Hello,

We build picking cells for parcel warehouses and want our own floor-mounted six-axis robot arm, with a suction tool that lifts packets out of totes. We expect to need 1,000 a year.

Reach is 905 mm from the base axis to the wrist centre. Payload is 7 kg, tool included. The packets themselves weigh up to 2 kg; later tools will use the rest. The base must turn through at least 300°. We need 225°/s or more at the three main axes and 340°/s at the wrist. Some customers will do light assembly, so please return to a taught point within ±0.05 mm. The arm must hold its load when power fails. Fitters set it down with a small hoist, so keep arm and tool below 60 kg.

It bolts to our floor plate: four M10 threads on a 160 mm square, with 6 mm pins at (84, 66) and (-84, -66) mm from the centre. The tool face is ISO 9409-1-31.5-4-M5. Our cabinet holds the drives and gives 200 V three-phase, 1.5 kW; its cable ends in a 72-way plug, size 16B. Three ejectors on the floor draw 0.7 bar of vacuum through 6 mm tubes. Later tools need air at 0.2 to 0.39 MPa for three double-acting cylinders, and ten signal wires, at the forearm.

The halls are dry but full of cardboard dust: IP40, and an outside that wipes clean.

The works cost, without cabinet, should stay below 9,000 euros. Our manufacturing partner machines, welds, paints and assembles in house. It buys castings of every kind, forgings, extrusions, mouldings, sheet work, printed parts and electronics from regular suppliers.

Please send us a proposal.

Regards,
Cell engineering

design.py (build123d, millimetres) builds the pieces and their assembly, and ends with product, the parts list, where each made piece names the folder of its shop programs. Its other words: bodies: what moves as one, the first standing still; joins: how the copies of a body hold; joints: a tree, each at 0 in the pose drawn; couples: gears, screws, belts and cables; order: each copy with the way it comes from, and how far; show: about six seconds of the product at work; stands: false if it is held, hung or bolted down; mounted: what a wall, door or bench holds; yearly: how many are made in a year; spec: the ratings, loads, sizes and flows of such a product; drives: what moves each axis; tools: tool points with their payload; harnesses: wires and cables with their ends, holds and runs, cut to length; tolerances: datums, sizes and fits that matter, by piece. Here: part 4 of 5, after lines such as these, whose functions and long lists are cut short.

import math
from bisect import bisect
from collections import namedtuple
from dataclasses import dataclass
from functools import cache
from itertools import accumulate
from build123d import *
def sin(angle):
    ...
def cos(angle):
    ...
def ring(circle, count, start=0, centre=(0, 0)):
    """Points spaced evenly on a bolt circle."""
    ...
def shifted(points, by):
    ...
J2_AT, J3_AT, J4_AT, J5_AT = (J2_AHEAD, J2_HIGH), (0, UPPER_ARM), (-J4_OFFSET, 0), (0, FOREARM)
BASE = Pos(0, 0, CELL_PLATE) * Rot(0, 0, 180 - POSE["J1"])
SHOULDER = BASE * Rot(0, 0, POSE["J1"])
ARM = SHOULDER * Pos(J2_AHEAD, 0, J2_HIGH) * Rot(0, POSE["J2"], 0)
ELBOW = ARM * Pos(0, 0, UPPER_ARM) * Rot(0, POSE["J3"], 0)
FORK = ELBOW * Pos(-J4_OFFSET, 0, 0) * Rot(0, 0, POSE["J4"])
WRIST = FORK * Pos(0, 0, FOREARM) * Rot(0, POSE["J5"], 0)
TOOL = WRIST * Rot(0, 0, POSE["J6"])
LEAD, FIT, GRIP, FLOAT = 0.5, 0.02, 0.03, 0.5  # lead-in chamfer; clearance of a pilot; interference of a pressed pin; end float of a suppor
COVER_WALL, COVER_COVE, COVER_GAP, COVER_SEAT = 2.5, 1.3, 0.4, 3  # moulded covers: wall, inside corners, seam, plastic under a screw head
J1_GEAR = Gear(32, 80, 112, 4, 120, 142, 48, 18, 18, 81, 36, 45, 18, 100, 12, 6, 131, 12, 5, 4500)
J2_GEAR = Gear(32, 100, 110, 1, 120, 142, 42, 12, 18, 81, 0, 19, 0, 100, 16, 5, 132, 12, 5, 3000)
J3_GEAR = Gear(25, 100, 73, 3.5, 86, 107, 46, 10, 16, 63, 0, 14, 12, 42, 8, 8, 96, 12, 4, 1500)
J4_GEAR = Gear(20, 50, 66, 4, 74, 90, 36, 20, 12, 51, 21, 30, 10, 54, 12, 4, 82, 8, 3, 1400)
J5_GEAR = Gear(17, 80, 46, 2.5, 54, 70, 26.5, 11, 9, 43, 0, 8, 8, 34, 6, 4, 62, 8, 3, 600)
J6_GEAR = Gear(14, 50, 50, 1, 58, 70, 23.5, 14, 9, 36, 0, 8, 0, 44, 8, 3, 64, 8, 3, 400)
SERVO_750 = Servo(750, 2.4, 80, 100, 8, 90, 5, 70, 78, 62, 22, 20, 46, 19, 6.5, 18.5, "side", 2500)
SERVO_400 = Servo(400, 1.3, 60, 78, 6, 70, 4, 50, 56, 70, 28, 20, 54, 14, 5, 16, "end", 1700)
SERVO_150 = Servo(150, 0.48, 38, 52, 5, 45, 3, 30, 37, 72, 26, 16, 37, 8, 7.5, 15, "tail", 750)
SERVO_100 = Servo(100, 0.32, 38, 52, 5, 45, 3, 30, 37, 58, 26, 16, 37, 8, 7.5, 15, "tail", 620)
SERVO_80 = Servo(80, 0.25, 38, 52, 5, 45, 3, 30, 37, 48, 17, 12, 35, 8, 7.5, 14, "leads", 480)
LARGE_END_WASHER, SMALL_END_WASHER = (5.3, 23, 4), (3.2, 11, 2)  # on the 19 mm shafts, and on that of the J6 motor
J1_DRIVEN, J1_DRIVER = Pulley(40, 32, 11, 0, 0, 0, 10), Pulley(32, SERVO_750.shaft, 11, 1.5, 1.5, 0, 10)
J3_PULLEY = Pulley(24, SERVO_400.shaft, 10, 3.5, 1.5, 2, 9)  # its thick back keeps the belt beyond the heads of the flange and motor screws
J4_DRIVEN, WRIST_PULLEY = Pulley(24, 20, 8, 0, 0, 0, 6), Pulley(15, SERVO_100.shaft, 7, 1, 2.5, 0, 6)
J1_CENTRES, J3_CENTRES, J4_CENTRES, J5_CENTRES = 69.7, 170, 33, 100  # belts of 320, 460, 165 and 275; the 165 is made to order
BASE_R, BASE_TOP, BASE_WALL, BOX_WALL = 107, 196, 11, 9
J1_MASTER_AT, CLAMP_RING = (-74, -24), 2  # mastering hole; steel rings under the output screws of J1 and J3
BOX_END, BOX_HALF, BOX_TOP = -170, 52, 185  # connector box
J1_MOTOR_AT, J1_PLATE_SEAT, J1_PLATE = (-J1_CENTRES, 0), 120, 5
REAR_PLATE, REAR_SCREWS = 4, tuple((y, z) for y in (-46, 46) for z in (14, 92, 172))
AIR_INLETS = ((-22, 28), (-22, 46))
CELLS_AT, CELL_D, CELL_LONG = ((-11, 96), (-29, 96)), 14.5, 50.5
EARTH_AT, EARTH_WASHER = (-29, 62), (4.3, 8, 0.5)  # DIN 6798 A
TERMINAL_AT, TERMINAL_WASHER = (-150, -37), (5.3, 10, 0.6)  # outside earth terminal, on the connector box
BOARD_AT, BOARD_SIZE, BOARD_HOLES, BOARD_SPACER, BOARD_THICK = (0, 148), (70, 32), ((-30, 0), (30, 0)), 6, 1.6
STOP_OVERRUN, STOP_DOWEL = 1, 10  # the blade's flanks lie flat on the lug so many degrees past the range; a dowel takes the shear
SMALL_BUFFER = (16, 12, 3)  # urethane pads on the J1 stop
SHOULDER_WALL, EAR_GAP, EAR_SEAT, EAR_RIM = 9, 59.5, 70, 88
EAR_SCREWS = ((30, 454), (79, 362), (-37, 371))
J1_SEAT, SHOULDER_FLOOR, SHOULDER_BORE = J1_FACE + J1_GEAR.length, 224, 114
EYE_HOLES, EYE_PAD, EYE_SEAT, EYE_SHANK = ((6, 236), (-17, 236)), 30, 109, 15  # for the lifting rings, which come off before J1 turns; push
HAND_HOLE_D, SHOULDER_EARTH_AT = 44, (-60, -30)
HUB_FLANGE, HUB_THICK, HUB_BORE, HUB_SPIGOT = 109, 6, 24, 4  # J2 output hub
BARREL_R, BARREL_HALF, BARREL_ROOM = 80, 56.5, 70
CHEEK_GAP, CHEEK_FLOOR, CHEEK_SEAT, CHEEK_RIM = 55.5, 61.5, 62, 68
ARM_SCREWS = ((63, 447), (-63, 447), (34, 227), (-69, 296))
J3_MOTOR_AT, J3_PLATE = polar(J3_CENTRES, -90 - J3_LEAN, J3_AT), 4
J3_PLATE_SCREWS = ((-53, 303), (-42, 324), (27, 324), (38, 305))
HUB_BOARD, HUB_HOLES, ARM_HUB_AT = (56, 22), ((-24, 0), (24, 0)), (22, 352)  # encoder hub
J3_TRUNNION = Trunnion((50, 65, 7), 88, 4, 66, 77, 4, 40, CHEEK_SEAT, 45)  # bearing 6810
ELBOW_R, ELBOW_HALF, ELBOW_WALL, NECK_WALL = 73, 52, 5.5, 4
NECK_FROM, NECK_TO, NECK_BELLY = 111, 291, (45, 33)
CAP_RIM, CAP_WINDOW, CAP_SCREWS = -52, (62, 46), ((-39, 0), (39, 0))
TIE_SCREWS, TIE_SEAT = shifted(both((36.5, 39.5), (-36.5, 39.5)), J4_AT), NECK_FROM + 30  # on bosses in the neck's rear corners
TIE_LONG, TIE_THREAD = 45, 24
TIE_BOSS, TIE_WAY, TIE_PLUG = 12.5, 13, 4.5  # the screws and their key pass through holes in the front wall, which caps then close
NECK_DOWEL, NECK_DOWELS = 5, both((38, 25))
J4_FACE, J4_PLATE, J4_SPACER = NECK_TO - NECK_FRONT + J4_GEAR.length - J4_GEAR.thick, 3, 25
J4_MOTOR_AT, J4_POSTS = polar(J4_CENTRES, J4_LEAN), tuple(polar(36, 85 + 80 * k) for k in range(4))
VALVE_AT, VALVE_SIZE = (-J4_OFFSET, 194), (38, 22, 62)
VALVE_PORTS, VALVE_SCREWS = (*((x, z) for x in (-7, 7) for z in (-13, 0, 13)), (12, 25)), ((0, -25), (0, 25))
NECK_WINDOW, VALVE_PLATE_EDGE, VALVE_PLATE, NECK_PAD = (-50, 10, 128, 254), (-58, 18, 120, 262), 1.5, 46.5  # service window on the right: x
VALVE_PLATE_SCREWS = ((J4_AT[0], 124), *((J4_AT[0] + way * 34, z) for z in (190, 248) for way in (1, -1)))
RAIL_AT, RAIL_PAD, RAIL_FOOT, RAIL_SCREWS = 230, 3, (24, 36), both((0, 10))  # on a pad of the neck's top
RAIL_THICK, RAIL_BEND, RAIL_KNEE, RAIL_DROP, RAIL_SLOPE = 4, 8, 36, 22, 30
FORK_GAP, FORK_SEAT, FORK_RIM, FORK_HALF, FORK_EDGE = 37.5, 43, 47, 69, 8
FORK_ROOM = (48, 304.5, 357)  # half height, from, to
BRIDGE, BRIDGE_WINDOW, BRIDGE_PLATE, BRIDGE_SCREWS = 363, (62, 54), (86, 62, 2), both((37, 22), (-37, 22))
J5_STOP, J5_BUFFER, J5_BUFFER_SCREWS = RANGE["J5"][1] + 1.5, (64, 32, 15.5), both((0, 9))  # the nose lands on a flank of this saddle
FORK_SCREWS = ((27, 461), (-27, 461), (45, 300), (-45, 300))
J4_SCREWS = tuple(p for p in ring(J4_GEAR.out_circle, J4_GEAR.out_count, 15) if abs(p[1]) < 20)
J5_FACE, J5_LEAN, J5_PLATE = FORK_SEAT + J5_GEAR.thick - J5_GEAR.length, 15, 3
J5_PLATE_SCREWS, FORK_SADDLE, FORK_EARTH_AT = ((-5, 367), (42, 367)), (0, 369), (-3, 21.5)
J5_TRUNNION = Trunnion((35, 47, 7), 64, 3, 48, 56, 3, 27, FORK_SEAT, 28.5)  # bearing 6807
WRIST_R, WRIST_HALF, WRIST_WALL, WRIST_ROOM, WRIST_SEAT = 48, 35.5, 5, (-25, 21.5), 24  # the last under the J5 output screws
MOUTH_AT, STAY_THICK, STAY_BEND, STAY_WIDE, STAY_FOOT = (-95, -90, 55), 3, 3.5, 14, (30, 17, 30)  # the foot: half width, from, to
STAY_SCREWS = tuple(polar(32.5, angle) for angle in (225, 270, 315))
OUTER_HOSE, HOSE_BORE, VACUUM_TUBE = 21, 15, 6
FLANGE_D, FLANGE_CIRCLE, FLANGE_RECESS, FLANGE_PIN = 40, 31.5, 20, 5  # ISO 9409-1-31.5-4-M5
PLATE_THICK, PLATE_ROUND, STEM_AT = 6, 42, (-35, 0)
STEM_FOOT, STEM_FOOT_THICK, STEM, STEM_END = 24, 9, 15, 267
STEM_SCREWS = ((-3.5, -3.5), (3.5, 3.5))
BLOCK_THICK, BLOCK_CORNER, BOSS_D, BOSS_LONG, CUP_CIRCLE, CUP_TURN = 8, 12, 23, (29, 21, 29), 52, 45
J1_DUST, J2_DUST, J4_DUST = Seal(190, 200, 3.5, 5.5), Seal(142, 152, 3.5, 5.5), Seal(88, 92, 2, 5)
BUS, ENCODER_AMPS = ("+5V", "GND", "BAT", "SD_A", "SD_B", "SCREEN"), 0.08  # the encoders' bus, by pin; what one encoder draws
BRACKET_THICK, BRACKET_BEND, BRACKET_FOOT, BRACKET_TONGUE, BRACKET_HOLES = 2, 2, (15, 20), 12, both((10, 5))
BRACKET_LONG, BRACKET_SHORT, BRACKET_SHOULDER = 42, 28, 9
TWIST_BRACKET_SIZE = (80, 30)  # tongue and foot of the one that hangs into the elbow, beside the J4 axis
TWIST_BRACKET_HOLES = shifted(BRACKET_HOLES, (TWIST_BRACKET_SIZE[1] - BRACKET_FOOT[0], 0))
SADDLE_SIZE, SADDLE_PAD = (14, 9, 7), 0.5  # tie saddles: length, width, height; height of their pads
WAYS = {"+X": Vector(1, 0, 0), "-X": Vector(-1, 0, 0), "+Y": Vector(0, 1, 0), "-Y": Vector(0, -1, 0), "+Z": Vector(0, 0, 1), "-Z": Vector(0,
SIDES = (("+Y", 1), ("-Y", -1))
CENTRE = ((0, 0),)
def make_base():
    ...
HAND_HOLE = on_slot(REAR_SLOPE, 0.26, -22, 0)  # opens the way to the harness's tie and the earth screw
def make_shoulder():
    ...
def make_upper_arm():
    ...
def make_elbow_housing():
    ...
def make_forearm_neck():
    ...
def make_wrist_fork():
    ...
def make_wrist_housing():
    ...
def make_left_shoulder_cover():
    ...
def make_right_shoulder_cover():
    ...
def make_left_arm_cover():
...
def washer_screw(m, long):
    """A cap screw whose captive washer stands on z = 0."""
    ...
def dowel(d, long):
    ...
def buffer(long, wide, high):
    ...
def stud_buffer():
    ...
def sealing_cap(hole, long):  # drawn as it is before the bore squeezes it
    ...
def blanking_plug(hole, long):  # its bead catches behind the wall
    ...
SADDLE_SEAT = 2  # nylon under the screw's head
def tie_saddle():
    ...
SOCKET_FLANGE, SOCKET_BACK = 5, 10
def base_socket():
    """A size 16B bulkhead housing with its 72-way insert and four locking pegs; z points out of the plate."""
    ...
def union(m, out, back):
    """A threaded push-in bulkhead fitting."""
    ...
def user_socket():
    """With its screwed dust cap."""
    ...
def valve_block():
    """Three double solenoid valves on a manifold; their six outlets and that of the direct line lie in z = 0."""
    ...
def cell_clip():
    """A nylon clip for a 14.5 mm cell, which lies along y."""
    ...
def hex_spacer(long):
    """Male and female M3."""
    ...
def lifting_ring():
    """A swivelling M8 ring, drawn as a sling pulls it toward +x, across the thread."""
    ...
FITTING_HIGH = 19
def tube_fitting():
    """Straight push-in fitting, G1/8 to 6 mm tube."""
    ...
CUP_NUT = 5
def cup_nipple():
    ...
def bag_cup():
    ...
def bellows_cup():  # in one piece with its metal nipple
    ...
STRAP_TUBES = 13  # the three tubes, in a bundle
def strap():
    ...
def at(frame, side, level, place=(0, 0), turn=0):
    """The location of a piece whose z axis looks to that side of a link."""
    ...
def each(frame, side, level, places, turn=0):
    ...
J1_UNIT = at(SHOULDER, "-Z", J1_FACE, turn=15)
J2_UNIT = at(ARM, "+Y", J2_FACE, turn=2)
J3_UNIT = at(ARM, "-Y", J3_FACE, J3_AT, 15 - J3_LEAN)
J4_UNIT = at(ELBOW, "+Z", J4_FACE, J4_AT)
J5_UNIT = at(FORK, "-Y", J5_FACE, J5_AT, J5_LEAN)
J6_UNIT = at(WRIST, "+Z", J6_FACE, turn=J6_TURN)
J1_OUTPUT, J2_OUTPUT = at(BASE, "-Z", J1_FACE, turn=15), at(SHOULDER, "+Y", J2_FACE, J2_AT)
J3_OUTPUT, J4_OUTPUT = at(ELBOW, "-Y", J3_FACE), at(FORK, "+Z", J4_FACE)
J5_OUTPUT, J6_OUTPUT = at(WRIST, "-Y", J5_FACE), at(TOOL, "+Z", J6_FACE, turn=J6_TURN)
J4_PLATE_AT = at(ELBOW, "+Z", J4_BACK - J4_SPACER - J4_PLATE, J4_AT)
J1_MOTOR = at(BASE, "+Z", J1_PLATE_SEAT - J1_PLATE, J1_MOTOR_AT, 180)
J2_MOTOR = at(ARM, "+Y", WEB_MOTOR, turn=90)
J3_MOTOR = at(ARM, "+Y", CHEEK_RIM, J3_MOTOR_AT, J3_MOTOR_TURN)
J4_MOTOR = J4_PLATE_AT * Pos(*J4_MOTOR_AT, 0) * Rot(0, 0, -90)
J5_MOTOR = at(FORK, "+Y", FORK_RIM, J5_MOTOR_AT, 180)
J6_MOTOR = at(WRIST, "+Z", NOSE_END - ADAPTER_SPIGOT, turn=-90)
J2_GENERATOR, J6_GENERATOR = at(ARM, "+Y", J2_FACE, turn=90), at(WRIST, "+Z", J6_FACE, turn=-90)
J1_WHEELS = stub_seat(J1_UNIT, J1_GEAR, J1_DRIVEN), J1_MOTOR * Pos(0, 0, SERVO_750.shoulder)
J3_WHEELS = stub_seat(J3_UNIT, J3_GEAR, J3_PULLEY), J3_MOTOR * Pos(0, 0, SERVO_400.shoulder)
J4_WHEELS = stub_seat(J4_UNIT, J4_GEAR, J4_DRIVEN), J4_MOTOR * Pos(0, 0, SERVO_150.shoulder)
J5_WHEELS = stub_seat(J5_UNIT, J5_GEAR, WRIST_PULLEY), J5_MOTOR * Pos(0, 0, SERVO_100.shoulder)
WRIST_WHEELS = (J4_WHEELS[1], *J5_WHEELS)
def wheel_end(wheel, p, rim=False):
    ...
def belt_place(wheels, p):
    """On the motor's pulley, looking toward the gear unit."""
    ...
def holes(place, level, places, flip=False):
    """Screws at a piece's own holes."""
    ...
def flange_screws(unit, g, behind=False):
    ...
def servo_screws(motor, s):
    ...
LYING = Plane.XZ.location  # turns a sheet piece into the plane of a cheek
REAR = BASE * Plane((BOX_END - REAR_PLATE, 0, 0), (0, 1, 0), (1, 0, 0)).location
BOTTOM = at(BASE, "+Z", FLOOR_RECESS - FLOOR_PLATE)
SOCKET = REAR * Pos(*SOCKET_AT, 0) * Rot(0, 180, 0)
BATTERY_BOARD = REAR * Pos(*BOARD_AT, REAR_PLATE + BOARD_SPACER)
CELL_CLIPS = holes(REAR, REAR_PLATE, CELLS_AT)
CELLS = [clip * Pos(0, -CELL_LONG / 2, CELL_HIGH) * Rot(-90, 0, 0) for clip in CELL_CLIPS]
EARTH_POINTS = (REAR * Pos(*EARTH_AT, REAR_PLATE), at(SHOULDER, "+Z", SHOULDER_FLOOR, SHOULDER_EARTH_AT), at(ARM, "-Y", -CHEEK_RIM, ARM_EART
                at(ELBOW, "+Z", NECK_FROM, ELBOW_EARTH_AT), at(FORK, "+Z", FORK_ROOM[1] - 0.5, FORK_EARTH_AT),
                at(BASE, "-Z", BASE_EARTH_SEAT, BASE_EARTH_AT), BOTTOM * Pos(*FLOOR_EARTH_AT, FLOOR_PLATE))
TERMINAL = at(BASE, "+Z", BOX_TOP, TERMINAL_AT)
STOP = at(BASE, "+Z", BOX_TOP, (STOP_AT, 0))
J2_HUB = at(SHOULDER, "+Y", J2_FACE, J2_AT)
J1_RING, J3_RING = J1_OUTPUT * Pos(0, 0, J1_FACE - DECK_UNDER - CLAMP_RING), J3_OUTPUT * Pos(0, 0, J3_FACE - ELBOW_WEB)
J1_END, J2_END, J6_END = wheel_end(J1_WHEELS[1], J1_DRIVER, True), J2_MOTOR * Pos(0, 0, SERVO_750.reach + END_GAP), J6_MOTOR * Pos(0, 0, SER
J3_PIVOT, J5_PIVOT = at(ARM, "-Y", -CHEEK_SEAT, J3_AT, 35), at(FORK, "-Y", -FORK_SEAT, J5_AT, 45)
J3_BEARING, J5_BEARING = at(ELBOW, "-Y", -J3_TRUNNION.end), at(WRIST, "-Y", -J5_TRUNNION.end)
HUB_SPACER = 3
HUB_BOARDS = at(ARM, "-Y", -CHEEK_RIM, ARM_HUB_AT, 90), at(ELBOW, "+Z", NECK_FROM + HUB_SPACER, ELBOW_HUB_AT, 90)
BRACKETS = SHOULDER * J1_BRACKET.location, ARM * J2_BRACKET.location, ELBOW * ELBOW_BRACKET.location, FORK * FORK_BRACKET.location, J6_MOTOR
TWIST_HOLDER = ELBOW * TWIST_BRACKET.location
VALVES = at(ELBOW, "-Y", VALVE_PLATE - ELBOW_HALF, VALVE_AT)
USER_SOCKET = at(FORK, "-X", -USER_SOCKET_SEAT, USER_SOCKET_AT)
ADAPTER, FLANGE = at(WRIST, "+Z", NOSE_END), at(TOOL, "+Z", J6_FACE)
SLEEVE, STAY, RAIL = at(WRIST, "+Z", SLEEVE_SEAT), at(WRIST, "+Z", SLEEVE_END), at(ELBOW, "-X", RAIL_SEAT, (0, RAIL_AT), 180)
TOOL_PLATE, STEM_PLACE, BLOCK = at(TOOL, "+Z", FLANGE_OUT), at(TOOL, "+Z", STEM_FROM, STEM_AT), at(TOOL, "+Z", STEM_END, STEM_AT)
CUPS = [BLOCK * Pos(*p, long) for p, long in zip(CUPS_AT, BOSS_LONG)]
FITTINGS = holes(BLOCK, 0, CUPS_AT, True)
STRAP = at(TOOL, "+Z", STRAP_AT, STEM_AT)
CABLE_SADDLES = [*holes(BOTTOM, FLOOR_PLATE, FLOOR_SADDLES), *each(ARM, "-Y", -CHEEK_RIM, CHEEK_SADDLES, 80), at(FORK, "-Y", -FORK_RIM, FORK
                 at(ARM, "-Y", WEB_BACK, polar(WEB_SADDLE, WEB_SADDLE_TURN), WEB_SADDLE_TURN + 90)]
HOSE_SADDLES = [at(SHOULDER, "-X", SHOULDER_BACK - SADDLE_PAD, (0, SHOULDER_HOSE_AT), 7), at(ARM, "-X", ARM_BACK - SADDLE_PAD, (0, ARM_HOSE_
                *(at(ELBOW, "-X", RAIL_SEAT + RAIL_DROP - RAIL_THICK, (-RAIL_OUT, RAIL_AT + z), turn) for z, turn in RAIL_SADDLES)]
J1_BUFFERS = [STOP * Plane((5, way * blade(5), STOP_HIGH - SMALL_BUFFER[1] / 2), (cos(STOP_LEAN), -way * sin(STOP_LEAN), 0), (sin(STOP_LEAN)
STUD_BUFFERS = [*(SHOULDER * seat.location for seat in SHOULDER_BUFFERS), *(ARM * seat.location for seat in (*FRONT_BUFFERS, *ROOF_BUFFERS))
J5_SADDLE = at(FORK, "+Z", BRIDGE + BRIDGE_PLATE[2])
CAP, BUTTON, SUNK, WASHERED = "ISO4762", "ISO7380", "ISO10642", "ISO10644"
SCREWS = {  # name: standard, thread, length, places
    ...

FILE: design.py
    "J2 output screw": (CAP, 5, 30, holes(J2_HUB, HUB_SEAT + HUB_THICK, HUB_CUTS[0].at)),
    "J2 motor screw": (CAP, 5, 16, servo_screws(J2_MOTOR, SERVO_750)),
    "J2 end screw with thread lock": (CAP, 5, 14, holes(J2_END, LARGE_END_WASHER[2], CENTRE)),
    "J3 flange screw": (CAP, 4, 16, flange_screws(J3_UNIT, J3_GEAR, True)),
    "J3 output screw": (CAP, 8, 25, holes(J3_RING, CLAMP_RING, ring(J3_GEAR.out_circle, J3_GEAR.out_count))),
    "J3 trunnion screw": (CAP, 4, 10, holes(J3_PIVOT, J3_TRUNNION.thick, ring(J3_TRUNNION.circle, 4))),
    "J3 motor screw": (CAP, 4, 10, holes(J3_MOTOR, J3_PLATE, ring(SERVO_400.circle, 4, 45))),
    "J3 plate screw": (CAP, 4, 10, each(ARM, "+Y", CHEEK_RIM + J3_PLATE, J3_PLATE_SCREWS)),
    "J3 end screw with thread lock": (SUNK, 4, 12, [wheel_end(wheel, J3_PULLEY, True) for wheel in J3_WHEELS]),
    "Arm hub screw": (BUTTON, 3, 8, holes(HUB_BOARDS[0], BOARD_THICK, HUB_HOLES)),
    "Elbow hub screw": (BUTTON, 3, 10, holes(HUB_BOARDS[1], BOARD_THICK, HUB_HOLES)),
    "Bracket screw": (CAP, 3, 6, [*holes(TWIST_HOLDER, 0, TWIST_BRACKET_HOLES, True), *(place for bracket in BRACKETS[1:] for place in holes(bracket, BRACKET_THICK, BRACKET_HOLES))]),
    "Tie screw": (WASHERED, 6, TIE_LONG, each(ELBOW, "+Z", TIE_SEAT, TIE_SCREWS)),
    "J4 flange screw": (CAP, 3, 12, each(ELBOW, "+Z", NECK_TO - 3.5, ring(J4_GEAR.circle, J4_GEAR.count, 22.5, J4_AT))),
    "J4 pulley screw with thread lock": (CAP, 3, 16, holes(J4_WHEELS[0], pulley_length(J4_DRIVEN), stub_screws(J4_GEAR))),
    "J4 plate screw": (CAP, 4, 35, holes(J4_PLATE_AT, 0, J4_POSTS, True)),
    "J4 output screw": (CAP, 4, 16, each(FORK, "+Z", FORK_ROOM[1] - 0.5, J4_SCREWS)),
    "Wrist motor screw": (CAP, 3, 8, [*servo_screws(J4_MOTOR, SERVO_150), *servo_screws(J5_MOTOR, SERVO_100)]),
    "Wrist end screw with thread lock": (SUNK, 3, 8, [wheel_end(wheel, WRIST_PULLEY, True) for wheel in WRIST_WHEELS]),
    "Valve screw": (BUTTON, 4, 6, holes(VALVES, VALVE_PLATE, VALVE_SCREWS)),
    "Valve plate screw": (BUTTON, 3, 6, each(ELBOW, "-Y", -ELBOW_HALF, VALVE_PLATE_SCREWS)),
    "Bridge plate screw with thread lock": (BUTTON, 3, 6, each(FORK, "+Z", BRIDGE + BRIDGE_PLATE[2], BRIDGE_SCREWS)),
    "J5 buffer screw with thread lock": (BUTTON, 3, 6, holes(J5_SADDLE, J5_BUFFER_SEAT, J5_BUFFER_SCREWS)),
    "J5 flange screw": (CAP, 3, 16, flange_screws(J5_UNIT, J5_GEAR, True)),
    "J5 output screw": (CAP, 4, 10, holes(J5_OUTPUT, J5_FACE - WRIST_SEAT, ring(J5_GEAR.out_circle, J5_GEAR.out_count))),
    "J5 trunnion screw": (CAP, 3, 8, holes(J5_PIVOT, J5_TRUNNION.thick, ring(J5_TRUNNION.circle, 4))),
    "J5 plate screw": (CAP, 4, 10, each(FORK, "+Y", FORK_RIM + J5_PLATE, J5_PLATE_SCREWS)),
    "J6 motor screw": (CAP, 3, 10, servo_screws(J6_MOTOR, SERVO_80)),

    "J6 flange screw": (CAP, 3, 30, holes(SLEEVE, SLEEVE_SCREW_SEAT, SLEEVE_SCREWS)),
    "J6 end screw with thread lock": (CAP, 3, 8, holes(J6_END, SMALL_END_WASHER[2], CENTRE)),
    "J6 output screw": (BUTTON, 3, 10, holes(FLANGE, FLANGE_SEAT, FLANGE_SCREWS)),
    "Shoulder cover screw": (CAP, 4, 10, [place for side, way in SIDES for place in each(SHOULDER, side, way * (EAR_RIM + COVER_SEAT), EAR_SCREWS)]),
    "Arm cover screw": (CAP, 4, 10, [place for side, way in SIDES for place in each(ARM, side, way * (CHEEK_RIM + COVER_SEAT), ARM_SCREWS)]),
    "Fork cover screw": (CAP, 3, 8, [place for side, way in SIDES for place in each(FORK, side, way * (FORK_RIM + COVER_SEAT), FORK_SCREWS)]),
    "Elbow cap screw": (CAP, 3, 8, each(ELBOW, "-Z", CAP_RIM - COVER_SEAT, CAP_SCREWS)),
    "Floor saddle screw": (BUTTON, 4, 6, [saddle * Pos(0, 0, SADDLE_SEAT) for saddle in CABLE_SADDLES[:2]]),
    "Cable saddle screw": (BUTTON, 4, 8, [saddle * Pos(0, 0, SADDLE_SEAT) for saddle in CABLE_SADDLES[2:]]),
    "Hose saddle screw": (CAP, 4, 8, [saddle * Pos(0, 0, SADDLE_SEAT) for saddle in HOSE_SADDLES]),
    "Hose rail screw with thread lock": (BUTTON, 4, 10, holes(RAIL, RAIL_THICK, RAIL_SCREWS)),
    "Hose stay screw with thread lock": (BUTTON, 3, 10, holes(STAY, STAY_THICK, STAY_SCREWS)),
    "Tool screw": (CAP, 5, 12, holes(TOOL_PLATE, PLATE_THICK, ring(FLANGE_CIRCLE, 4, 45))),
    "Stem screw": (SUNK, 4, 25, holes(TOOL_PLATE, 0, shifted(STEM_SCREWS, STEM_AT), True)),
    "Cup block screw": (CAP, 4, 16, holes(BLOCK, BLOCK_THICK, STEM_SCREWS)),
}


def screws(name):
    kind, m, long, places = SCREWS[name]
    return copies(washer_screw(m, long) if kind == WASHERED else screw(kind, m, long), places)


def copies(piece, places):
    return [place * piece for place in places]


if __name__ == "__main__":
    assembly = Compound(children=[
        BASE * make_base(),  # Base-1
        SHOULDER * make_shoulder(),  # Shoulder-1
        ARM * make_upper_arm(),  # Upper arm-1
        ELBOW * make_elbow_housing(),  # Elbow housing-1
        ELBOW * make_forearm_neck(),  # Forearm neck-1
        FORK * make_wrist_fork(),  # Wrist fork-1
        WRIST * make_wrist_housing(),  # Wrist housing-1
        SHOULDER * make_left_shoulder_cover(),  # Left shoulder cover-1
        SHOULDER * make_right_shoulder_cover(),  # Right shoulder cover-1
        ARM * make_left_arm_cover(),  # Left arm cover-1
        ARM * make_right_arm_cover(),  # Right arm cover-1
        *copies(make_fork_cover(), [FORK, FORK * Rot(0, 0, 180)]),  # Fork cover
        ELBOW * make_elbow_cap(),  # Elbow cap-1

        J1_UNIT * gear_housing(J1_GEAR),  # J1 circular spline-1
        J1_OUTPUT * gear_output(J1_GEAR),  # J1 flexspline-1
        J1_UNIT * wave_generator(J1_GEAR),  # J1 wave generator-1
        J1_UNIT * gear_seal(J1_GEAR),  # J1 output seal-1
        J2_UNIT * gear_housing(J2_GEAR),  # J2 circular spline-1
        J2_OUTPUT * gear_output(J2_GEAR),  # J2 flexspline-1
        J2_GENERATOR * wave_generator(J2_GEAR),  # J2 wave generator-1
        J2_UNIT * gear_seal(J2_GEAR),  # J2 output seal-1
        J3_UNIT * gear_housing(J3_GEAR),  # J3 circular spline-1
        J3_OUTPUT * gear_output(J3_GEAR),  # J3 flexspline-1
        J3_UNIT * wave_generator(J3_GEAR),  # J3 wave generator-1
        J3_UNIT * gear_seal(J3_GEAR),  # J3 output seal-1
        J4_UNIT * gear_housing(J4_GEAR),  # J4 circular spline-1
        J4_OUTPUT * gear_output(J4_GEAR),  # J4 flexspline-1
        J4_UNIT * wave_generator(J4_GEAR),  # J4 wave generator-1
        J4_UNIT * gear_seal(J4_GEAR),  # J4 output seal-1
        J5_UNIT * gear_housing(J5_GEAR),  # J5 circular spline-1
        J5_OUTPUT * gear_output(J5_GEAR),  # J5 flexspline-1
        J5_UNIT * wave_generator(J5_GEAR),  # J5 wave generator-1
        J5_UNIT * gear_seal(J5_GEAR),  # J5 output seal-1
        J6_UNIT * gear_housing(J6_GEAR),  # J6 circular spline-1
        J6_OUTPUT * gear_output(J6_GEAR),  # J6 flexspline-1
        J6_GENERATOR * wave_generator(J6_GEAR),  # J6 wave generator-1
        J6_UNIT * gear_seal(J6_GEAR),  # J6 output seal-1
        *copies(servo_case(SERVO_750), [J1_MOTOR, J2_MOTOR]),  # Servo 750 stator
        *copies(servo_rotor(SERVO_750), [J1_MOTOR, J2_MOTOR]),  # Servo 750 rotor
        *copies(servo_brake(SERVO_750), [J1_MOTOR, J2_MOTOR]),  # Servo 750 brake
        *copies(servo_encoder(SERVO_750), [J1_MOTOR, J2_MOTOR]),  # Servo 750 encoder
        J3_MOTOR * servo_case(SERVO_400),  # Servo 400 stator-1
        J3_MOTOR * servo_rotor(SERVO_400),  # Servo 400 rotor-1
        J3_MOTOR * servo_brake(SERVO_400),  # Servo 400 brake-1
        J3_MOTOR * servo_encoder(SERVO_400),  # Servo 400 encoder-1
        J4_MOTOR * servo_case(SERVO_150),  # Servo 150 stator-1
        J4_MOTOR * servo_rotor(SERVO_150),  # Servo 150 rotor-1
        J4_MOTOR * servo_brake(SERVO_150),  # Servo 150 brake-1
        J4_MOTOR * servo_encoder(SERVO_150),  # Servo 150 encoder-1
        J5_MOTOR * servo_case(SERVO_100),  # Servo 100 stator-1
        J5_MOTOR * servo_rotor(SERVO_100),  # Servo 100 rotor-1
        J5_MOTOR * servo_brake(SERVO_100),  # Servo 100 brake-1
        J5_MOTOR * servo_encoder(SERVO_100),  # Servo 100 encoder-1
        J6_MOTOR * servo_case(SERVO_80),  # Servo 80 stator-1
        J6_MOTOR * servo_rotor(SERVO_80),  # Servo 80 rotor-1
        J6_MOTOR * servo_brake(SERVO_80),  # Servo 80 brake-1
        J6_MOTOR * servo_encoder(SERVO_80),  # Servo 80 encoder-1

        J1_WHEELS[0] * make_j1_gear_pulley(),  # J1 gear pulley-1
        J1_WHEELS[1] * make_j1_motor_pulley(),  # J1 motor pulley-1
        *copies(make_j3_pulley(), J3_WHEELS),  # J3 pulley
        J4_WHEELS[0] * make_j4_gear_pulley(),  # J4 gear pulley-1
        *copies(make_wrist_pulley(), WRIST_WHEELS),  # Wrist pulley
        wheel_end(J1_WHEELS[1], J1_DRIVER) * make_j1_pulley_rim(),  # J1 pulley rim-1
        *copies(make_j3_pulley_rim(), [wheel_end(wheel, J3_PULLEY) for wheel in J3_WHEELS]),  # J3 pulley rim
        *copies(make_wrist_pulley_rim(), [wheel_end(wheel, WRIST_PULLEY) for wheel in WRIST_WHEELS]),  # Wrist pulley rim
        belt_place(J1_WHEELS, J1_DRIVER) * belt(J1_DRIVER, J1_DRIVEN, J1_CENTRES),  # J1 belt-1
        belt_place(J3_WHEELS, J3_PULLEY) * belt(J3_PULLEY, J3_PULLEY, J3_CENTRES),  # J3 belt-1
        belt_place(J4_WHEELS, WRIST_PULLEY) * belt(WRIST_PULLEY, J4_DRIVEN, J4_CENTRES),  # J4 belt-1
        belt_place(J5_WHEELS, WRIST_PULLEY) * belt(WRIST_PULLEY, WRIST_PULLEY, J5_CENTRES),  # J5 belt-1
        at(BASE, "+Z", J1_PLATE_SEAT - J1_PLATE) * make_j1_motor_plate(),  # J1 motor plate-1
        ARM * Pos(0, CHEEK_RIM + J3_PLATE, 0) * LYING * make_j3_motor_plate(),  # J3 motor plate-1
        J4_PLATE_AT * make_j4_motor_plate(),  # J4 motor plate-1
        FORK * Pos(0, FORK_RIM + J5_PLATE, 0) * LYING * make_j5_motor_plate(),  # J5 motor plate-1
        *copies(sleeve(4.3, 8, J4_SPACER), holes(J4_PLATE_AT, J4_PLATE, J4_POSTS)),  # J4 spacer
        J2_HUB * make_j2_output_hub(),  # J2 output hub-1
        J1_RING * make_j1_clamp_ring(),  # J1 clamp ring-1
        J3_RING * make_j3_clamp_ring(),  # J3 clamp ring-1
        *copies(sealing_cap(TIE_WAY, TIE_PLUG), each(ELBOW, "+Z", NECK_TO - LEAD, TIE_SCREWS)),  # Neck plug
        J2_HUB * Pos(0, 0, HUB_SEAT + HUB_THICK - LEAD) * sealing_cap(HUB_BORE, 7),  # J2 grease plug-1
        J1_END * sleeve(*LARGE_END_WASHER),  # J1 end washer-1
        J2_END * sleeve(*LARGE_END_WASHER),  # J2 end washer-1
        J6_END * sleeve(*SMALL_END_WASHER),  # J6 end washer-1
        J2_UNIT * Pos(0, 0, -J2_GEAR.length) * o_ring(J2_GEAR),  # J2 O-ring-1
        J6_UNIT * Pos(0, 0, -J6_GEAR.length) * o_ring(J6_GEAR),  # J6 O-ring-1
        J3_PIVOT * make_j3_trunnion(),  # J3 trunnion-1
        J3_BEARING * bearing_ring(J3_TRUNNION.bearing, False),  # J3 bearing inner ring-1
        J3_BEARING * bearing_ring(J3_TRUNNION.bearing, True),  # J3 bearing outer ring-1
        J5_PIVOT * make_j5_trunnion(),  # J5 trunnion-1
        J5_BEARING * bearing_ring(J5_TRUNNION.bearing, False),  # J5 bearing inner ring-1
        J5_BEARING * bearing_ring(J5_TRUNNION.bearing, True),  # J5 bearing outer ring-1
        at(BASE, "+Z", BASE_TOP - J1_DUST.seat) * dust_seal(J1_DUST),  # J1 dust seal-1
        at(ARM, "-Y", J2_DUST.seat - BARREL_HALF) * dust_seal(J2_DUST),  # J2 dust seal-1
        at(ELBOW, "+Z", NECK_TO - J4_DUST.seat, J4_AT) * dust_seal(J4_DUST),  # J4 dust seal-1
        *copies(dowel(NECK_DOWEL, 14), each(ELBOW, "+Z", NECK_FROM - 7, NECK_DOWELS)),  # Neck dowel
        ADAPTER * make_j6_adapter(),  # J6 adapter-1
        FLANGE * make_tool_flange(),  # Tool flange-1

        BOTTOM * make_bottom_plate(),  # Bottom plate-1
        REAR * make_connector_plate(),  # Connector plate-1
        at(FORK, "+Z", BRIDGE) * make_bridge_plate(),  # Bridge plate-1
        at(ELBOW, "-Y", VALVE_PLATE - ELBOW_HALF) * make_valve_plate(),  # Valve plate-1
        SHOULDER * HAND_HOLE.location * blanking_plug(HAND_HOLE_D, SHOULDER_WALL + 1),  # Shoulder plug-1
        STOP * make_j1_stop(),  # J1 stop-1
        STOP * Pos(0, 0, -10) * dowel(STOP_DOWEL, 20),  # Stop dowel-1
        *copies(buffer(*SMALL_BUFFER), J1_BUFFERS),  # Small buffer
        *copies(stud_buffer(), STUD_BUFFERS),  # Large buffer
        SLEEVE * make_nose_sleeve(),  # Nose sleeve-1
        RAIL * make_hose_rail(),  # Hose rail-1
        STAY * make_hose_stay(),  # Hose stay-1
        J5_SADDLE * make_j5_buffer(),  # J5 buffer-1
        *copies(lifting_ring(), [at(SHOULDER, side, way * EYE_SEAT, EYE_HOLES[1], 90) for side, way in SIDES]),  # Lifting ring

        at(SHOULDER, "+Z", J1_SEAT) * make_j1_cable_tube(),  # J1 cable tube-1
        at(FORK, "+Z", J4_FACE) * make_j4_cable_tube(),  # J4 cable tube-1
        *copies(make_long_cable_bracket(), BRACKETS[:2]),  # Long cable bracket
        *copies(make_short_cable_bracket(), BRACKETS[2:]),  # Short cable bracket
        TWIST_HOLDER * make_twist_bracket(),  # Twist bracket-1
        *copies(tie_saddle(), CABLE_SADDLES),  # Cable saddle
        *copies(tie_saddle(), HOSE_SADDLES),  # Hose saddle
        SOCKET * base_socket(),  # Base socket-1
        *copies(union(12, 10, 12), holes(REAR, 0, AIR_INLETS, True)),  # Air inlet
        USER_SOCKET * user_socket(),  # User socket-1
        VALVES * valve_block(),  # Valve block-1
        BATTERY_BOARD * make_battery_board(),  # Battery board-1
        *copies(hex_spacer(BOARD_SPACER), holes(REAR, REAR_PLATE, BOARD_SCREWS)),  # Board spacer
        *copies(make_encoder_hub(), HUB_BOARDS),  # Encoder hub
        *copies(sleeve(3.2, 6, HUB_SPACER), holes(HUB_BOARDS[1], -HUB_SPACER, HUB_HOLES)),  # Hub spacer
        *copies(cell_clip(), CELL_CLIPS),  # Cell clip
        *copies(dowel(CELL_D, CELL_LONG), CELLS),  # Backup cell
        *copies(sleeve(*EARTH_WASHER), EARTH_POINTS),  # Earth washer
        TERMINAL * sleeve(*TERMINAL_WASHER),  # Earth terminal washer-1

        TOOL_PLATE * make_tool_plate(),  # Tool plate-1
        TOOL_PLATE * Pos(FLANGE_CIRCLE / 2, 0, -6) * dowel(FLANGE_PIN, 12),  # Tool pin-1
        STEM_PLACE * Pos(0, 0, -STEM_FOOT_THICK) * make_stem_foot(),  # Stem foot-1
        STEM_PLACE * make_stem(),  # Stem-1
        BLOCK * make_cup_block(),  # Cup block-1
        *copies(tube_fitting(), FITTINGS),  # Tube fitting
        *copies(cup_nipple(), CUPS[::2]),  # Cup nipple
        *copies(bag_cup(), [cup * Pos(0, 0, CUP_NUT) for cup in CUPS[::2]]),  # Suction cup
        CUPS[1] * bellows_cup(),  # Bellows suction cup-1
        STRAP * strap(),  # Tube strap-1

        *screws("Foot bolt"),  # Foot bolt
        *screws("J1 flange screw"),  # J1 flange screw
        *screws("J1 output screw"),  # J1 output screw
        *screws("J1 pulley screw with thread lock"),  # J1 pulley screw with thread lock
        *screws("J1 motor screw"),  # J1 motor screw
        *screws("J1 plate screw"),  # J1 plate screw
        *screws("J1 end screw with thread lock"),  # J1 end screw with thread lock
        *screws("J1 tube screw"),  # J1 tube screw
        *screws("J1 bracket screw with thread lock"),  # J1 bracket screw with thread lock
        *screws("Stop screw"),  # Stop screw
        *screws("Bottom plate screw"),  # Bottom plate screw
        *screws("Connector plate screw"),  # Connector plate screw
        *screws("Socket screw"),  # Socket screw
        *screws("Clip screw"),  # Clip screw
        *screws("Earth screw"),  # Earth screw
        *screws("Base earth screw"),  # Base earth screw
        *screws("Earth terminal screw"),  # Earth terminal screw
        *screws("Shoulder earth screw"),  # Shoulder earth screw
        *screws("Link earth screw"),  # Link earth screw
        *screws("Battery board screw"),  # Battery board screw
        *screws("J2 flange screw"),  # J2 flange screw
        *screws("J2 output screw"),  # J2 output screw
        *screws("J2 motor screw"),  # J2 motor screw
        *screws("J2 end screw with thread lock"),  # J2 end screw with thread lock
        *screws("J3 flange screw"),  # J3 flange screw
        *screws("J3 output screw"),  # J3 output screw
        *screws("J3 trunnion screw"),  # J3 trunnion screw
        *screws("J3 motor screw"),  # J3 motor screw
        *screws("J3 plate screw"),  # J3 plate screw
        *screws("J3 end screw with thread lock"),  # J3 end screw with thread lock
        *screws("Arm hub screw"),  # Arm hub screw
        *screws("Elbow hub screw"),  # Elbow hub screw
        *screws("Bracket screw"),  # Bracket screw
        *screws("Tie screw"),  # Tie screw
        *screws("J4 flange screw"),  # J4 flange screw
        *screws("J4 pulley screw with thread lock"),  # J4 pulley screw with thread lock
        *screws("J4 plate screw"),  # J4 plate screw
        *screws("J4 output screw"),  # J4 output screw
        *screws("Wrist motor screw"),  # Wrist motor screw
        *screws("Wrist end screw with thread lock"),  # Wrist end screw with thread lock
        *screws("Valve screw"),  # Valve screw
        *screws("Valve plate screw"),  # Valve plate screw
        *screws("Bridge plate screw with thread lock"),  # Bridge plate screw with thread lock
        *screws("J5 buffer screw with thread lock"),  # J5 buffer screw with thread lock
        *screws("J5 flange screw"),  # J5 flange screw
        *screws("J5 output screw"),  # J5 output screw
        *screws("J5 trunnion screw"),  # J5 trunnion screw
        *screws("J5 plate screw"),  # J5 plate screw
        *screws("J6 motor screw"),  # J6 motor screw
        *screws("J6 flange screw"),  # J6 flange screw
        *screws("J6 end screw with thread lock"),  # J6 end screw with thread lock
        *screws("J6 output screw"),  # J6 output screw
        *screws("Shoulder cover screw"),  # Shoulder cover screw
        *screws("Arm cover screw"),  # Arm cover screw
        *screws("Fork cover screw"),  # Fork cover screw
        *screws("Elbow cap screw"),  # Elbow cap screw
        *screws("Floor saddle screw"),  # Floor saddle screw
        *screws("Cable saddle screw"),  # Cable saddle screw
        *screws("Hose saddle screw"),  # Hose saddle screw
        *screws("Hose rail screw with thread lock"),  # Hose rail screw with thread lock
        *screws("Hose stay screw with thread lock"),  # Hose stay screw with thread lock
        *screws("Tool screw"),  # Tool screw
        *screws("Stem screw"),  # Stem screw
        *screws("Cup block screw"),  # Cup block screw
    ])


# ================================================================ wiring except for the outer hose
def point(frame, *place):
    return [round(v, 3) for v in (frame * Pos(*place)).position]


def heading(frame, side):
    way = WAYS[side] if isinstance(side, str) else Vector(side).normalized()
    return [round(v, 5) for v in (frame * Pos(way)).position - frame.position]


# The controller stands in its own cabinet, with the fuses; all rails but the cells' come from it through the base socket,
# and its stop circuit takes the power off the six drives and the brakes in two channels.
#   200 V three-phase, a drive each, with earth:  J1, J2 4.1 A (12 peak); J3 2.4 A (7); J4 1.6 A (4.8); J5, J6 1.1 A (3.3): plugs m1 to m6
#   24 V, a brake output each:                    J1, J2 0.42 A; J3 0.36 A; J4, J5, J6 0.3 A: the same plugs
#   5 V 0.5 A and a screened, twisted data pair:  battery board, two hubs, encoder plugs e1 to e6; 120 ohms at the controller and on the elbow's hub
#   3.6 V from two lithium cells:                 a Schottky diode each and 100 ohms on the battery board, hubs, the encoders' turn counters
#   24 V 0.13 A, six valve outputs:               valve block
#   ten user wires of 0.5 A, two air lines:       user socket and valve block
#   earth, 1.5 mm2 from the socket:               connector plate; base, bottom plate, shoulder, upper arm, elbow and fork, each ring crimped on both wires of the chain;
#                                                 the wrist through the J6 motor. The base has an M5 terminal outside. The screen is earthed in the cabinet
GEARS = {"J1": J1_GEAR, "J2": J2_GEAR, "J3": J3_GEAR, "J4": J4_GEAR, "J5": J5_GEAR, "J6": J6_GEAR}
MOTORS = {"J1": (SERVO_750, 1, J1_MOTOR), "J2": (SERVO_750, 2, J2_MOTOR), "J3": (SERVO_400, 1, J3_MOTOR),
          "J4": (SERVO_150, 1, J4_MOTOR), "J5": (SERVO_100, 1, J5_MOTOR), "J6": (SERVO_80, 1, J6_MOTOR)}

FEEDS = {750: ("Mini-Fit 2x3", 20, 4.1, 0.42), 400: ("Micro-Fit 2x3", 22, 2.4, 0.36), 150: ("Micro-Fit 2x3", 24, 1.6, 0.3),
         100: ("Micro-Fit 2x3", 26, 1.1, 0.3), 80: ("Micro-Fit 2x3", 26, 1.1, 0.3)}  # plug, AWG, motor and brake amps
BUS_COLOURS, DATA_PAIR, USER_WIRES, VALVE_WIRES = ("red", "black", "orange", "blue", "white", "drain"), (0.05, 1.6), 10, 7
AIR_HOSE = 4
PLUGGED = {"J2": "J2 motor screw-1", "J4": "Tie screw-1", "J5": "J5 plate screw-1", "J6": "Cable saddle screw-3"}  # these motors follow the harness
SOCKETS_ON = {"side": ("stator", "stator"), "tail": ("brake", "encoder"), "end": ("encoder", "encoder")}
INLINE = {"m6": ("Micro-Fit 2x3", (-38, -20, 345), (0, 1, 0)), "e6": ("DF11 2x3", (-38, -20, 331), (0, 1, 0)), "user": ("DF11 2x5", (-30, 22, 315), (0, 1, 0))}


def wire(net, start, end, gauge, colour, amps):
    return [net, start, end, f"AWG{gauge} PTFE flex {colour}", amps]


def end(on, by, frame, place, out, row=None, **more):
    return {"on": on, "by": by, "at": point(frame, *place), "out": heading(frame, out), **({"row": heading(frame, row)} if row else {}), **more}


def servo_ends(joint):
    servo, number, motor = MOTORS[joint]
    power, signal, out = servo_sockets(servo)
    on = [f"Servo {servo.watts} {part}-{number}" for part in SOCKETS_ON[servo.sockets]]
    later = {"after": PLUGGED[joint]} if joint in PLUGGED else {}
    return {f"m{joint[1]}": end(on[0], FEEDS[servo.watts][0], motor, power, out, "+Y", **later), f"e{joint[1]}": end(on[1], f"JST GH {len(BUS)}", motor, signal, out, "+Y", **later)}


def motor_wires(joint, start, stop, earth):
    """Three phases, earth and brake; start is an end and its first pin."""
    _, gauge, amps, brake = FEEDS[MOTORS[joint][0].watts]
    cores = (("U", gauge, "red", amps), ("V", gauge, "white", amps), ("W", gauge, "black", amps), ("PE", min(gauge, 20), "green-yellow", 0), ("BK+", 26, "yellow", brake), ("BK-", 26, "brown", brake))
    return [wire("PE" if net == "PE" else f"{joint}_{net}", earth if net == "PE" and earth else f"{start[0]}.{start[1] + k}", f"{stop}.{k + 1}", *size) for k, (net, *size) in enumerate(cores)]


def bus_wires(start, stop, encoders, first=1):
    return [wire(net, f"{start}.{first + k}", f"{stop}.{k + 1}", 26, BUS_COLOURS[k], ENCODER_AMPS * encoders if k < 2 else 0.01) for k, net in enumerate(BUS[:3])]


def data_pair(start, stop, first=4, last=4, size=DATA_PAIR):
    """The two data lines and the screen's drain wire, on three pins in a row."""
    return {"kind": f"1x2x{size[0]} screened twisted pair robot cable", "d": size[1], "from": start, "to": stop,
            "cores": [[net, str(first + k), str(last + k), colour, 0.01] for k, (net, colour) in enumerate(zip(BUS[3:], BUS_COLOURS[3:]))]}


def user_wires(start, first, stop):
    return [wire(f"USER{k + 1}", f"{start}.{first + k}", f"{stop}.{k + 1}", 26, "grey", 0.5) for k in range(USER_WIRES)]


def earth_ring(number, screw_name, out, **more):
    return end(screw_name, "ring M4", EARTH_POINTS[number], (0, 0, EARTH_WASHER[2]), out, "+Z", **more)


def inline(name, way, **more):
    """One half of a plug pair that lies in the fork's room."""
    by, place, out = INLINE[name]
    return end("Wrist fork-1", by, FORK, place, tuple(way * v for v in out), "+Z", **more)


def ports(copy, **refs):
    return {name: {"board": copy, "ref": ref, "keyed": "coloured housings"} for name, ref in refs.items()}


def tie(copy, frame, place, along):
    return {"tie": copy, "at": point(frame, *place), "along": heading(frame, along)}


def on_saddle(copy, saddle, bundle, rise=0):
    return tie(copy, saddle, (0, 0, SADDLE_SIZE[2] + bundle / 2), (cos(rise), 0, sin(rise)))


def on_bracket(copy, bracket, tall, bundle, over_foot=False):
    return tie(copy, bracket, (BRACKET_THICK + bundle / 2 if over_foot else -bundle / 2, 0, tall - TIE_NECK[0]), "+Z")


def fork_off(frame, place, along):
    return {"at": point(frame, *place), "along": heading(frame, along)}


def via(frame, *places):
    return [point(frame, *place) for place in places]


def tied(*run):
    return {"via": list(run), "cover": "ties"}


def braided(*run):  # where the bundle moves, or lies on a cored wall
    return {"via": list(run), "cover": "braid"}


BUS_LINKS = (("bus_out", "arm_in", 5), ("arm_2", "e2", 1), ("arm_3", "e3", 1), ("arm_out", "elbow_in", 3), ("elbow_5", "e5", 1), ("elbow_6", "e6", 1))
EARTH_CHAIN = ("ctl.71", "pe_base.1", "pe_floor.1", "pe2.1", "pe3.1", "pe4.1", "pe5.1")
# Across J1 and J4 the wires lie loose and greased, with no sleeve, so that each twists by itself. At J4 they run straight along the axis for 283 mm:
# 955 degrees a metre at the ends of the range. At J1 a bow in the base takes 25 degrees, and 315 mm share the other 145, half of them on the axis:
# 460 degrees a metre, 930 at most. The data pairs bear 1125, the earth wire 1645, the other wires 2500 and more.
ARM_HARNESS = {
    "name": "Arm", "after": "Link earth screw-2",
    "ends": {
        "ctl": {**end("Connector plate-1", "heavy-duty 72", SOCKET, (0, 0, -SOCKET_BACK), "-Z", "+Y"), "drawn": "Base socket-1", "amps": 10},
        "pe": earth_ring(0, "Earth screw-1", "+X"), "pe2": earth_ring(1, "Shoulder earth screw-1", (1, -0.8, 0)), "pe3": earth_ring(2, "Link earth screw-1", (0.2, -1, 0)),
        "pe4": earth_ring(3, "Link earth screw-2", (0, 1, 0)), "pe5": earth_ring(4, "Link earth screw-3", (-1, 0.3, 0), after="Link earth screw-3"),
        "pe_base": earth_ring(5, "Base earth screw-1", (0, -1, 0), after="Base earth screw-1"), "pe_floor": earth_ring(6, "Earth screw-2", (-0.4, 1, 0)),
        **{f"air{k + 1}": end(f"Air inlet-{k + 1}", "fitting", REAR, (*place, 12), "+Z") for k, place in enumerate(AIR_INLETS)},
        **ports("Battery board-1", bus_in="J1", bus_out="J3"),
        **ports("Encoder hub-1", arm_in="J1", arm_2="J2", arm_3="J3", arm_out="J4"),
        **ports("Encoder hub-2", elbow_in="J1", elbow_5="J3", elbow_6="J4"),
        **{name: plug for joint in list(MOTORS)[:5] for name, plug in servo_ends(joint).items() if name not in ("e1", "e4")},
        "valves": end("Valve block-1", f"JST PH {VALVE_WIRES}", VALVES, (9, -VALVE_SIZE[2] / 2, -6), "-Y", "+X"),
        **{hose: end("Valve block-1", "fitting", VALVES, (x, -VALVE_SIZE[2] / 2, -6), "-Y") for hose, x in (("valve_air", -15), ("direct_air", -7))},
        "m6": inline("m6", 1, mates="J6 motor.plug_m", after=PLUGGED["J6"]), "e6": inline("e6", 1, mates="J6 motor.plug_e", after=PLUGGED["J6"]),
        "user": inline("user", 1, mates="User socket.plug", after="User socket-1")},
    "holds": {
        "floor1": on_saddle("Cable saddle-1", CABLE_SADDLES[0], 12), "floor2": on_saddle("Cable saddle-2", CABLE_SADDLES[1], 12),
        "shoulder": on_bracket("Long cable bracket-1", BRACKETS[0], BRACKET_LONG, 12), "barrel": on_bracket("Long cable bracket-2", BRACKETS[1], BRACKET_LONG, 12.6, True),
        "box": {"by": "tape", "on": "Base-1", **fork_off(BASE, (-135, BOX_HALF - BOX_WALL - 1.7, 90), "+Z")}, "web": on_saddle("Cable saddle-6", CABLE_SADDLES[5], 12),
        "to_j2": fork_off(ARM, (18, -26, 112), (-0.4, 0, 1)), "to_j3": fork_off(ARM, (-39, -76, 292), (0, -0.3, 1)),
        "cheek1": on_saddle("Cable saddle-3", CABLE_SADDLES[2], 12), "cheek2": on_saddle("Cable saddle-4", CABLE_SADDLES[3], 11),
        "elbow": on_bracket("Short cable bracket-1", BRACKETS[2], BRACKET_SHORT, 11.5),
        "to_j4": fork_off(ELBOW, (-36, -2, 116), "-Z"), "axis": on_bracket("Twist bracket-1", TWIST_HOLDER, TWIST_BRACKET_SIZE[0], 7),
        "fork": {**on_bracket("Short cable bracket-2", BRACKETS[3], BRACKET_SHORT, 7), "after": "Bracket screw-7"}},
    "runs": [
        ["ctl", 100, *via(BASE, (-145, 5, 62), (-128, -5, 50)), "m1"], ["ctl", 60, "pe"], ["ctl", 100, "bus_in"],
        ["ctl", 125, *via(BASE, (-140, 5, 55), (-143, 12, 28)), "floor1"], ["bus_out", 100, *via(BASE, (-138, 26, 150)), "box", 105, *via(BASE, (-138, 38, 45)), "floor1"],
        ["air1", 116, *via(BASE, (-135, -18, 28), (-138, 12, 20)), "floor1"], ["air2", 120, *via(BASE, (-135, -18, 42), (-140, 12, 26)), "floor1"],
        ["pe_base", 80, *via(BASE, (-124, 2, 24), (-102, 22, 25)), "floor1"], ["pe_floor", 65, *via(BASE, (-140, 18, 14)), "floor1"],
        ["floor1", 47, "floor2"],
        ["floor2", 315, *via(BASE, (-28, 24, 18), (-4, 5, 32), (0, 0, 100), (0, 0, 200)), "shoulder"],
        ["shoulder", 120, *via(SHOULDER, (-8, -12, 263), (-22, -42, 252), (-36, -50, 232)), "pe2"],
        braided("shoulder", 290, *via(SHOULDER, (0, -16, 267), (0, -44, 273), (-2, -70, 282), (-5, -81, 312), (2, -79, 338)), "barrel"),
        tied("barrel", 107, *via(ARM, (30, -17, -48), (54, -12, -18)), "web", 108, *via(ARM, (38, -18, 66)), "to_j2"),
        ["to_j2", 90, *via(ARM, (2, -36, 80), (-6, -44, 56)), "m2"], ["to_j2", 90, *via(ARM, (15, -33, 85), (9, -40, 60)), "e2"],
        braided("to_j2", 210, *via(ARM, (-15, -32, 180), (-36, -55, 245)), "to_j3"),
        ["to_j3", 50, "m3"], ["to_j3", 42, "e3"], ["to_j3", 31, "cheek1"],
        *(["cheek1", long, port] for port, long in (("arm_in", 75), ("arm_2", 82), ("arm_3", 85))),
        ["cheek2", 80, *via(ARM, (-12, -80, 358), (5, -86, 348)), "arm_out"], ["cheek1", 40, "pe3"],
        ["cheek1", 64, "cheek2"],
        braided("cheek2", 290, *via(ARM, (-4, -76, 425)), *via(ELBOW, (2, -50, -4), (12, -14, 0), (2, 4, 50)), "elbow"),
        ["elbow", 85, *via(ELBOW, (-12, 12, 147), (-4, 0, 152), (2, -22, 148)), "m4"], ["elbow", 65, *via(ELBOW, (-38, 8, 155)), "elbow_in"],
        ["elbow", 112, *via(ELBOW, (-10, 10, 150), (-5, -8, 148), (-10, -28, 135)), "valves"], ["elbow", 80, *via(ELBOW, (-12, 5, 148), (-6, -6, 136), (-3, -12, 118)), "pe4"],
        *(["elbow", 145, *via(ELBOW, (-28, 12, 160), (-40, -6, 154), (x, -26, 127)), hose] for hose, x in (("valve_air", -40), ("direct_air", -33))),
        *(["to_j4", long, *via(ELBOW, (-29, y / 3, 146), (-38, y, 160), (-49, y, 146)), port] for port, long, y in (("elbow_5", 94, -9), ("elbow_6", 108, 12))),
        ["elbow", 75, *via(ELBOW, (-25, 13, 150), (-36, 4, 148)), "to_j4"],
        braided("to_j4", 148, *via(ELBOW, (-38, -2, 92), (-54, -2, 42), (-40, -2, 15)), "axis"),
        ["axis", 283, *via(ELBOW, (*J4_AT, 140), (*J4_AT, 240), (*J4_AT, 290)), "fork"],
        ["fork", 75, *via(FORK, (-12, -16, 346), (-20, -30, 338)), "m5"], ["fork", 95, *via(FORK, (-14, -16, 348), (-24, -36, 340)), "e5"],
        ["fork", 85, *via(FORK, (-8, 6, 348), (-28, 12, 346)), "m6"], ["fork", 100, *via(FORK, (-8, 8, 348), (-30, 14, 336)), "e6"],
        ["fork", 105, *via(FORK, (-4, 12, 345), (-18, 42, 325)), "user"], ["fork", 85, *via(FORK, (-8, 8, 340), (-22, 26, 322)), "pe5"]],
    "wires": [
        *(w for n, joint in enumerate(MOTORS) for w in motor_wires(joint, ("ctl", 6 * n + 1), f"m{n + 1}", "pe5.1" * (joint == "J6"))),
        ["PE", "ctl.72", "pe.1", "1.5 mm2 green-yellow"],
        *(["PE", a, b, "1.5 mm2 PTFE flex green-yellow"] for a, b in zip(EARTH_CHAIN, EARTH_CHAIN[1:])),
        *(wire(BUS[k], f"ctl.{37 + k}", f"bus_in.{k + 1}", 24, BUS_COLOURS[k], 6 * ENCODER_AMPS) for k in range(2)),
        *(w for link in BUS_LINKS for w in bus_wires(*link)),
        *(wire(f"VALVE{k}", f"ctl.{42 + k}", f"valves.{k + 1}", 26, "violet", 0.02 if k else 0.13) for k in range(VALVE_WIRES)),
        *user_wires("ctl", 49, "user")],
    "cables": [data_pair("ctl", "bus_in", 39, 3, (0.14, 2.9)), *(data_pair(*link[:2]) for link in BUS_LINKS),
               {"kind": "PU air hose", "d": AIR_HOSE, "from": "air1", "to": "valve_air"}, {"kind": "PU air hose", "d": AIR_HOSE, "from": "air2", "to": "direct_air"}],
}
J1_ENCODER_LEAD = {"name": "J1 encoder", "after": "Link earth screw-2", "ends": {**ports("Battery board-1", board="J2"), "e1": servo_ends("J1")["e1"]},
                   "runs": [["board", 130, *via(BASE, (-135, 2, 130), (-138, 12, 75)), "e1"]], "wires": bus_wires("board", "e1", 1), "cables": [data_pair("board", "e1")]}
J4_ENCODER_LEAD = {"name": "J4 encoder", "after": "Link earth screw-2", "ends": {**ports("Encoder hub-2", board="J2"), "e4": servo_ends("J4")["e4"]},  # it goes round the wires that twist
                   "runs": [["board", 135, *via(ELBOW, (-52, 2, 148), (-34, -20, 150), (-4, -34, 132)), "e4"]], "wires": bus_wires("board", "e4", 1), "cables": [data_pair("board", "e4")]}
J6_LEADS = {  # the motor's own leads are tied on both sides of J5, with a loop under the right cover
    "name": "J6 motor", "after": PLUGGED["J6"],
    "ends": {"motor": end("Servo 80 stator-1", "lead", J6_MOTOR, servo_sockets(SERVO_80)[0], "+X", pins={str(k + 1): point(J6_MOTOR, SOCKET_FLAT[1][0], *p) for k, p in enumerate(ring(3.6, 12, 0, (0, J6_LEAD_AT)))}),
             "plug_m": inline("m6", -1, mates="Arm.m6"), "plug_e": inline("e6", -1, mates="Arm.e6")},
    "holds": {"wrist": on_bracket("Short cable bracket-3", BRACKETS[4], BRACKET_SHORT, 5), "cheek": on_saddle("Cable saddle-5", CABLE_SADDLES[4], 5)},
    "runs": [["motor", 19, "wrist"], braided("wrist", 135, *via(FORK, (-5, -55, 436), (-24, -61, 436), (-30, -60, 412), (-10, -57, 390)), "cheek"),
             ["cheek", 70, *via(FORK, (-15, -56, 348)), "plug_m"], ["cheek", 85, *via(FORK, (-12, -56, 338)), "plug_e"]],
    "wires": [*motor_wires("J6", ("motor", 1), "plug_m", ""), *bus_wires("motor", "plug_e", 1, 7)], "cables": [data_pair("motor", "plug_e", 10)]}
USER_LEADS = {"name": "User socket", "after": "User socket-1",
              "ends": {"socket": end("User socket-1", "lead", USER_SOCKET, (0, 0, -7), "-Z", pins={str(k + 1): point(USER_SOCKET, *p, -7) for k, p in enumerate(ring(9, USER_WIRES))}),
                       "plug": inline("user", -1, mates="Arm.user")},
              "runs": [["socket", 28, "plug"]], "wires": user_wires("socket", 1, "plug")}
CELL_LEADS = [{"name": f"Cell {n}", "after": f"Backup cell-{n}",
               "ends": {"cell": end(f"Backup cell-{n}", "lead", cell, (0, 0, CELL_LONG), "+Z", "+X", pitch=4), **ports("Battery board-1", board=f"J{n + 3}")},
               "runs": [["cell", 35, "board"]], "wires": [[f"CELL{n}", "cell.1", "board.1", "AWG26 red", 0.01], ["GND", "cell.2", "board.2", "AWG26 black", 0.01]]}
              for n, cell in enumerate(CELLS, 1)]


def in_hose(*run):
    return {"via": list(run), "cover": f"white conduit {HOSE_BORE}"}


TUBES = ("green", "yellow", "red")
DRESS_PACK = {  # three vacuum tubes in a corrugated hose, whose tail goes on along the floor to the cell's ejectors
    "name": "Vacuum hose",
    "ends": {"supply": {"by": "open", "body": "base", "at": [-166, 272, 23], "out": [1, 0.6, 0.2]},
             **{colour: end(f"Tube fitting-{k + 1}", "fitting", FITTINGS[k], (0, 0, FITTING_HIGH), "+Z") for k, colour in enumerate(TUBES)}},
    "holds": {**{f"saddle{k + 1}": on_saddle(f"Hose saddle-{k + 1}", saddle, OUTER_HOSE, rise) for k, (saddle, rise) in enumerate(zip(HOSE_SADDLES, (1, 0, -12, 1)))},
              "mouth": tie("Hose stay-1", WRIST, MOUTH_AT, (0, 0.6, 1)),
              "strap": {"by": "Tube strap-1", "at": point(STRAP, -(STEM + STRAP_TUBES) / 2, 0, 0), "along": heading(STRAP, "+Z")}},
    # Each loop has the length that its axes take from end to end: J1, J2, J3, then J4 with J5; the bare tubes take J6. The slack lies to the side
    "runs": [in_hose("supply", 804, [-58, 296, 34], [11, 396, 35], [87, 463, 81], [47, 334, 127], [44, 227, 175], [90, 113, 221], "saddle1"),
             in_hose("saddle1", 571, [143, -54, 300], [142, -90, 367], [109, -119, 425], [64, -147, 477], [20, -173, 540], [-12, -147, 595], [-16, -71, 603], "saddle2"),
             in_hose("saddle2", 544, [-16, 55, 660], [2, 99, 710], [1, 120, 780], [-6, 114, 853], [-42, 107, 910], [-112, 112, 914], [-182, 119, 887], "saddle3"),
             in_hose("saddle3", 182, "saddle4"),
             in_hose("saddle4", 779, [-406, 243, 935], [-437, 342, 930], [-507, 397, 983], [-590, 421, 1021], [-675, 378, 978], [-744, 304, 954], [-749, 185, 992], "mouth"),
             ["mouth", 319, [-696, 2, 978], [-677, -84, 930], [-711, -187, 1007], [-746, -134, 971], "strap"],
             ["strap", 102, point(TOOL, -44, -12, 205), point(TOOL, -24, -16, 225), "green"], ["strap", 73, "yellow"], ["strap", 80, "red"]],
    "cables": [{"kind": f"{colour} PU vacuum hose", "d": VACUUM_TUBE, "from": "supply", "to": colour} for colour in TUBES],
}


# ================================================================ the product
def named(name, *numbers):
    """Copies by their numbers; a kind of screw without numbers gives all of them."""
    return [f"{name}-{k}" for k in numbers or range(1, len(SCREWS[name][3]) + 1 if name in SCREWS else 2)]


def first(*names):
    return [copy for name in names for copy in named(name)]


def unit_parts(joint):
    return first(*(f"{joint} {part}" for part in ("circular spline", "flexspline", "wave generator", "output seal")))


def servo_parts(watts, number=1, parts=("stator", "brake", "encoder", "rotor")):
    return [f"Servo {watts} {part}-{number}" for part in parts]


STILL = ("stator", "brake", "encoder")
CAST = "aluminium A356"  # the foundry brings it to T6 before it is machined
BAR, SHEET, PLATE_STEEL = "aluminium 6061-T6", "steel DC01", "mild steel S235"
WHITE, WHITE_PLASTIC, ZINC = "#ecebe6 paint", "#ecebe6 plastic", "zinc steel"
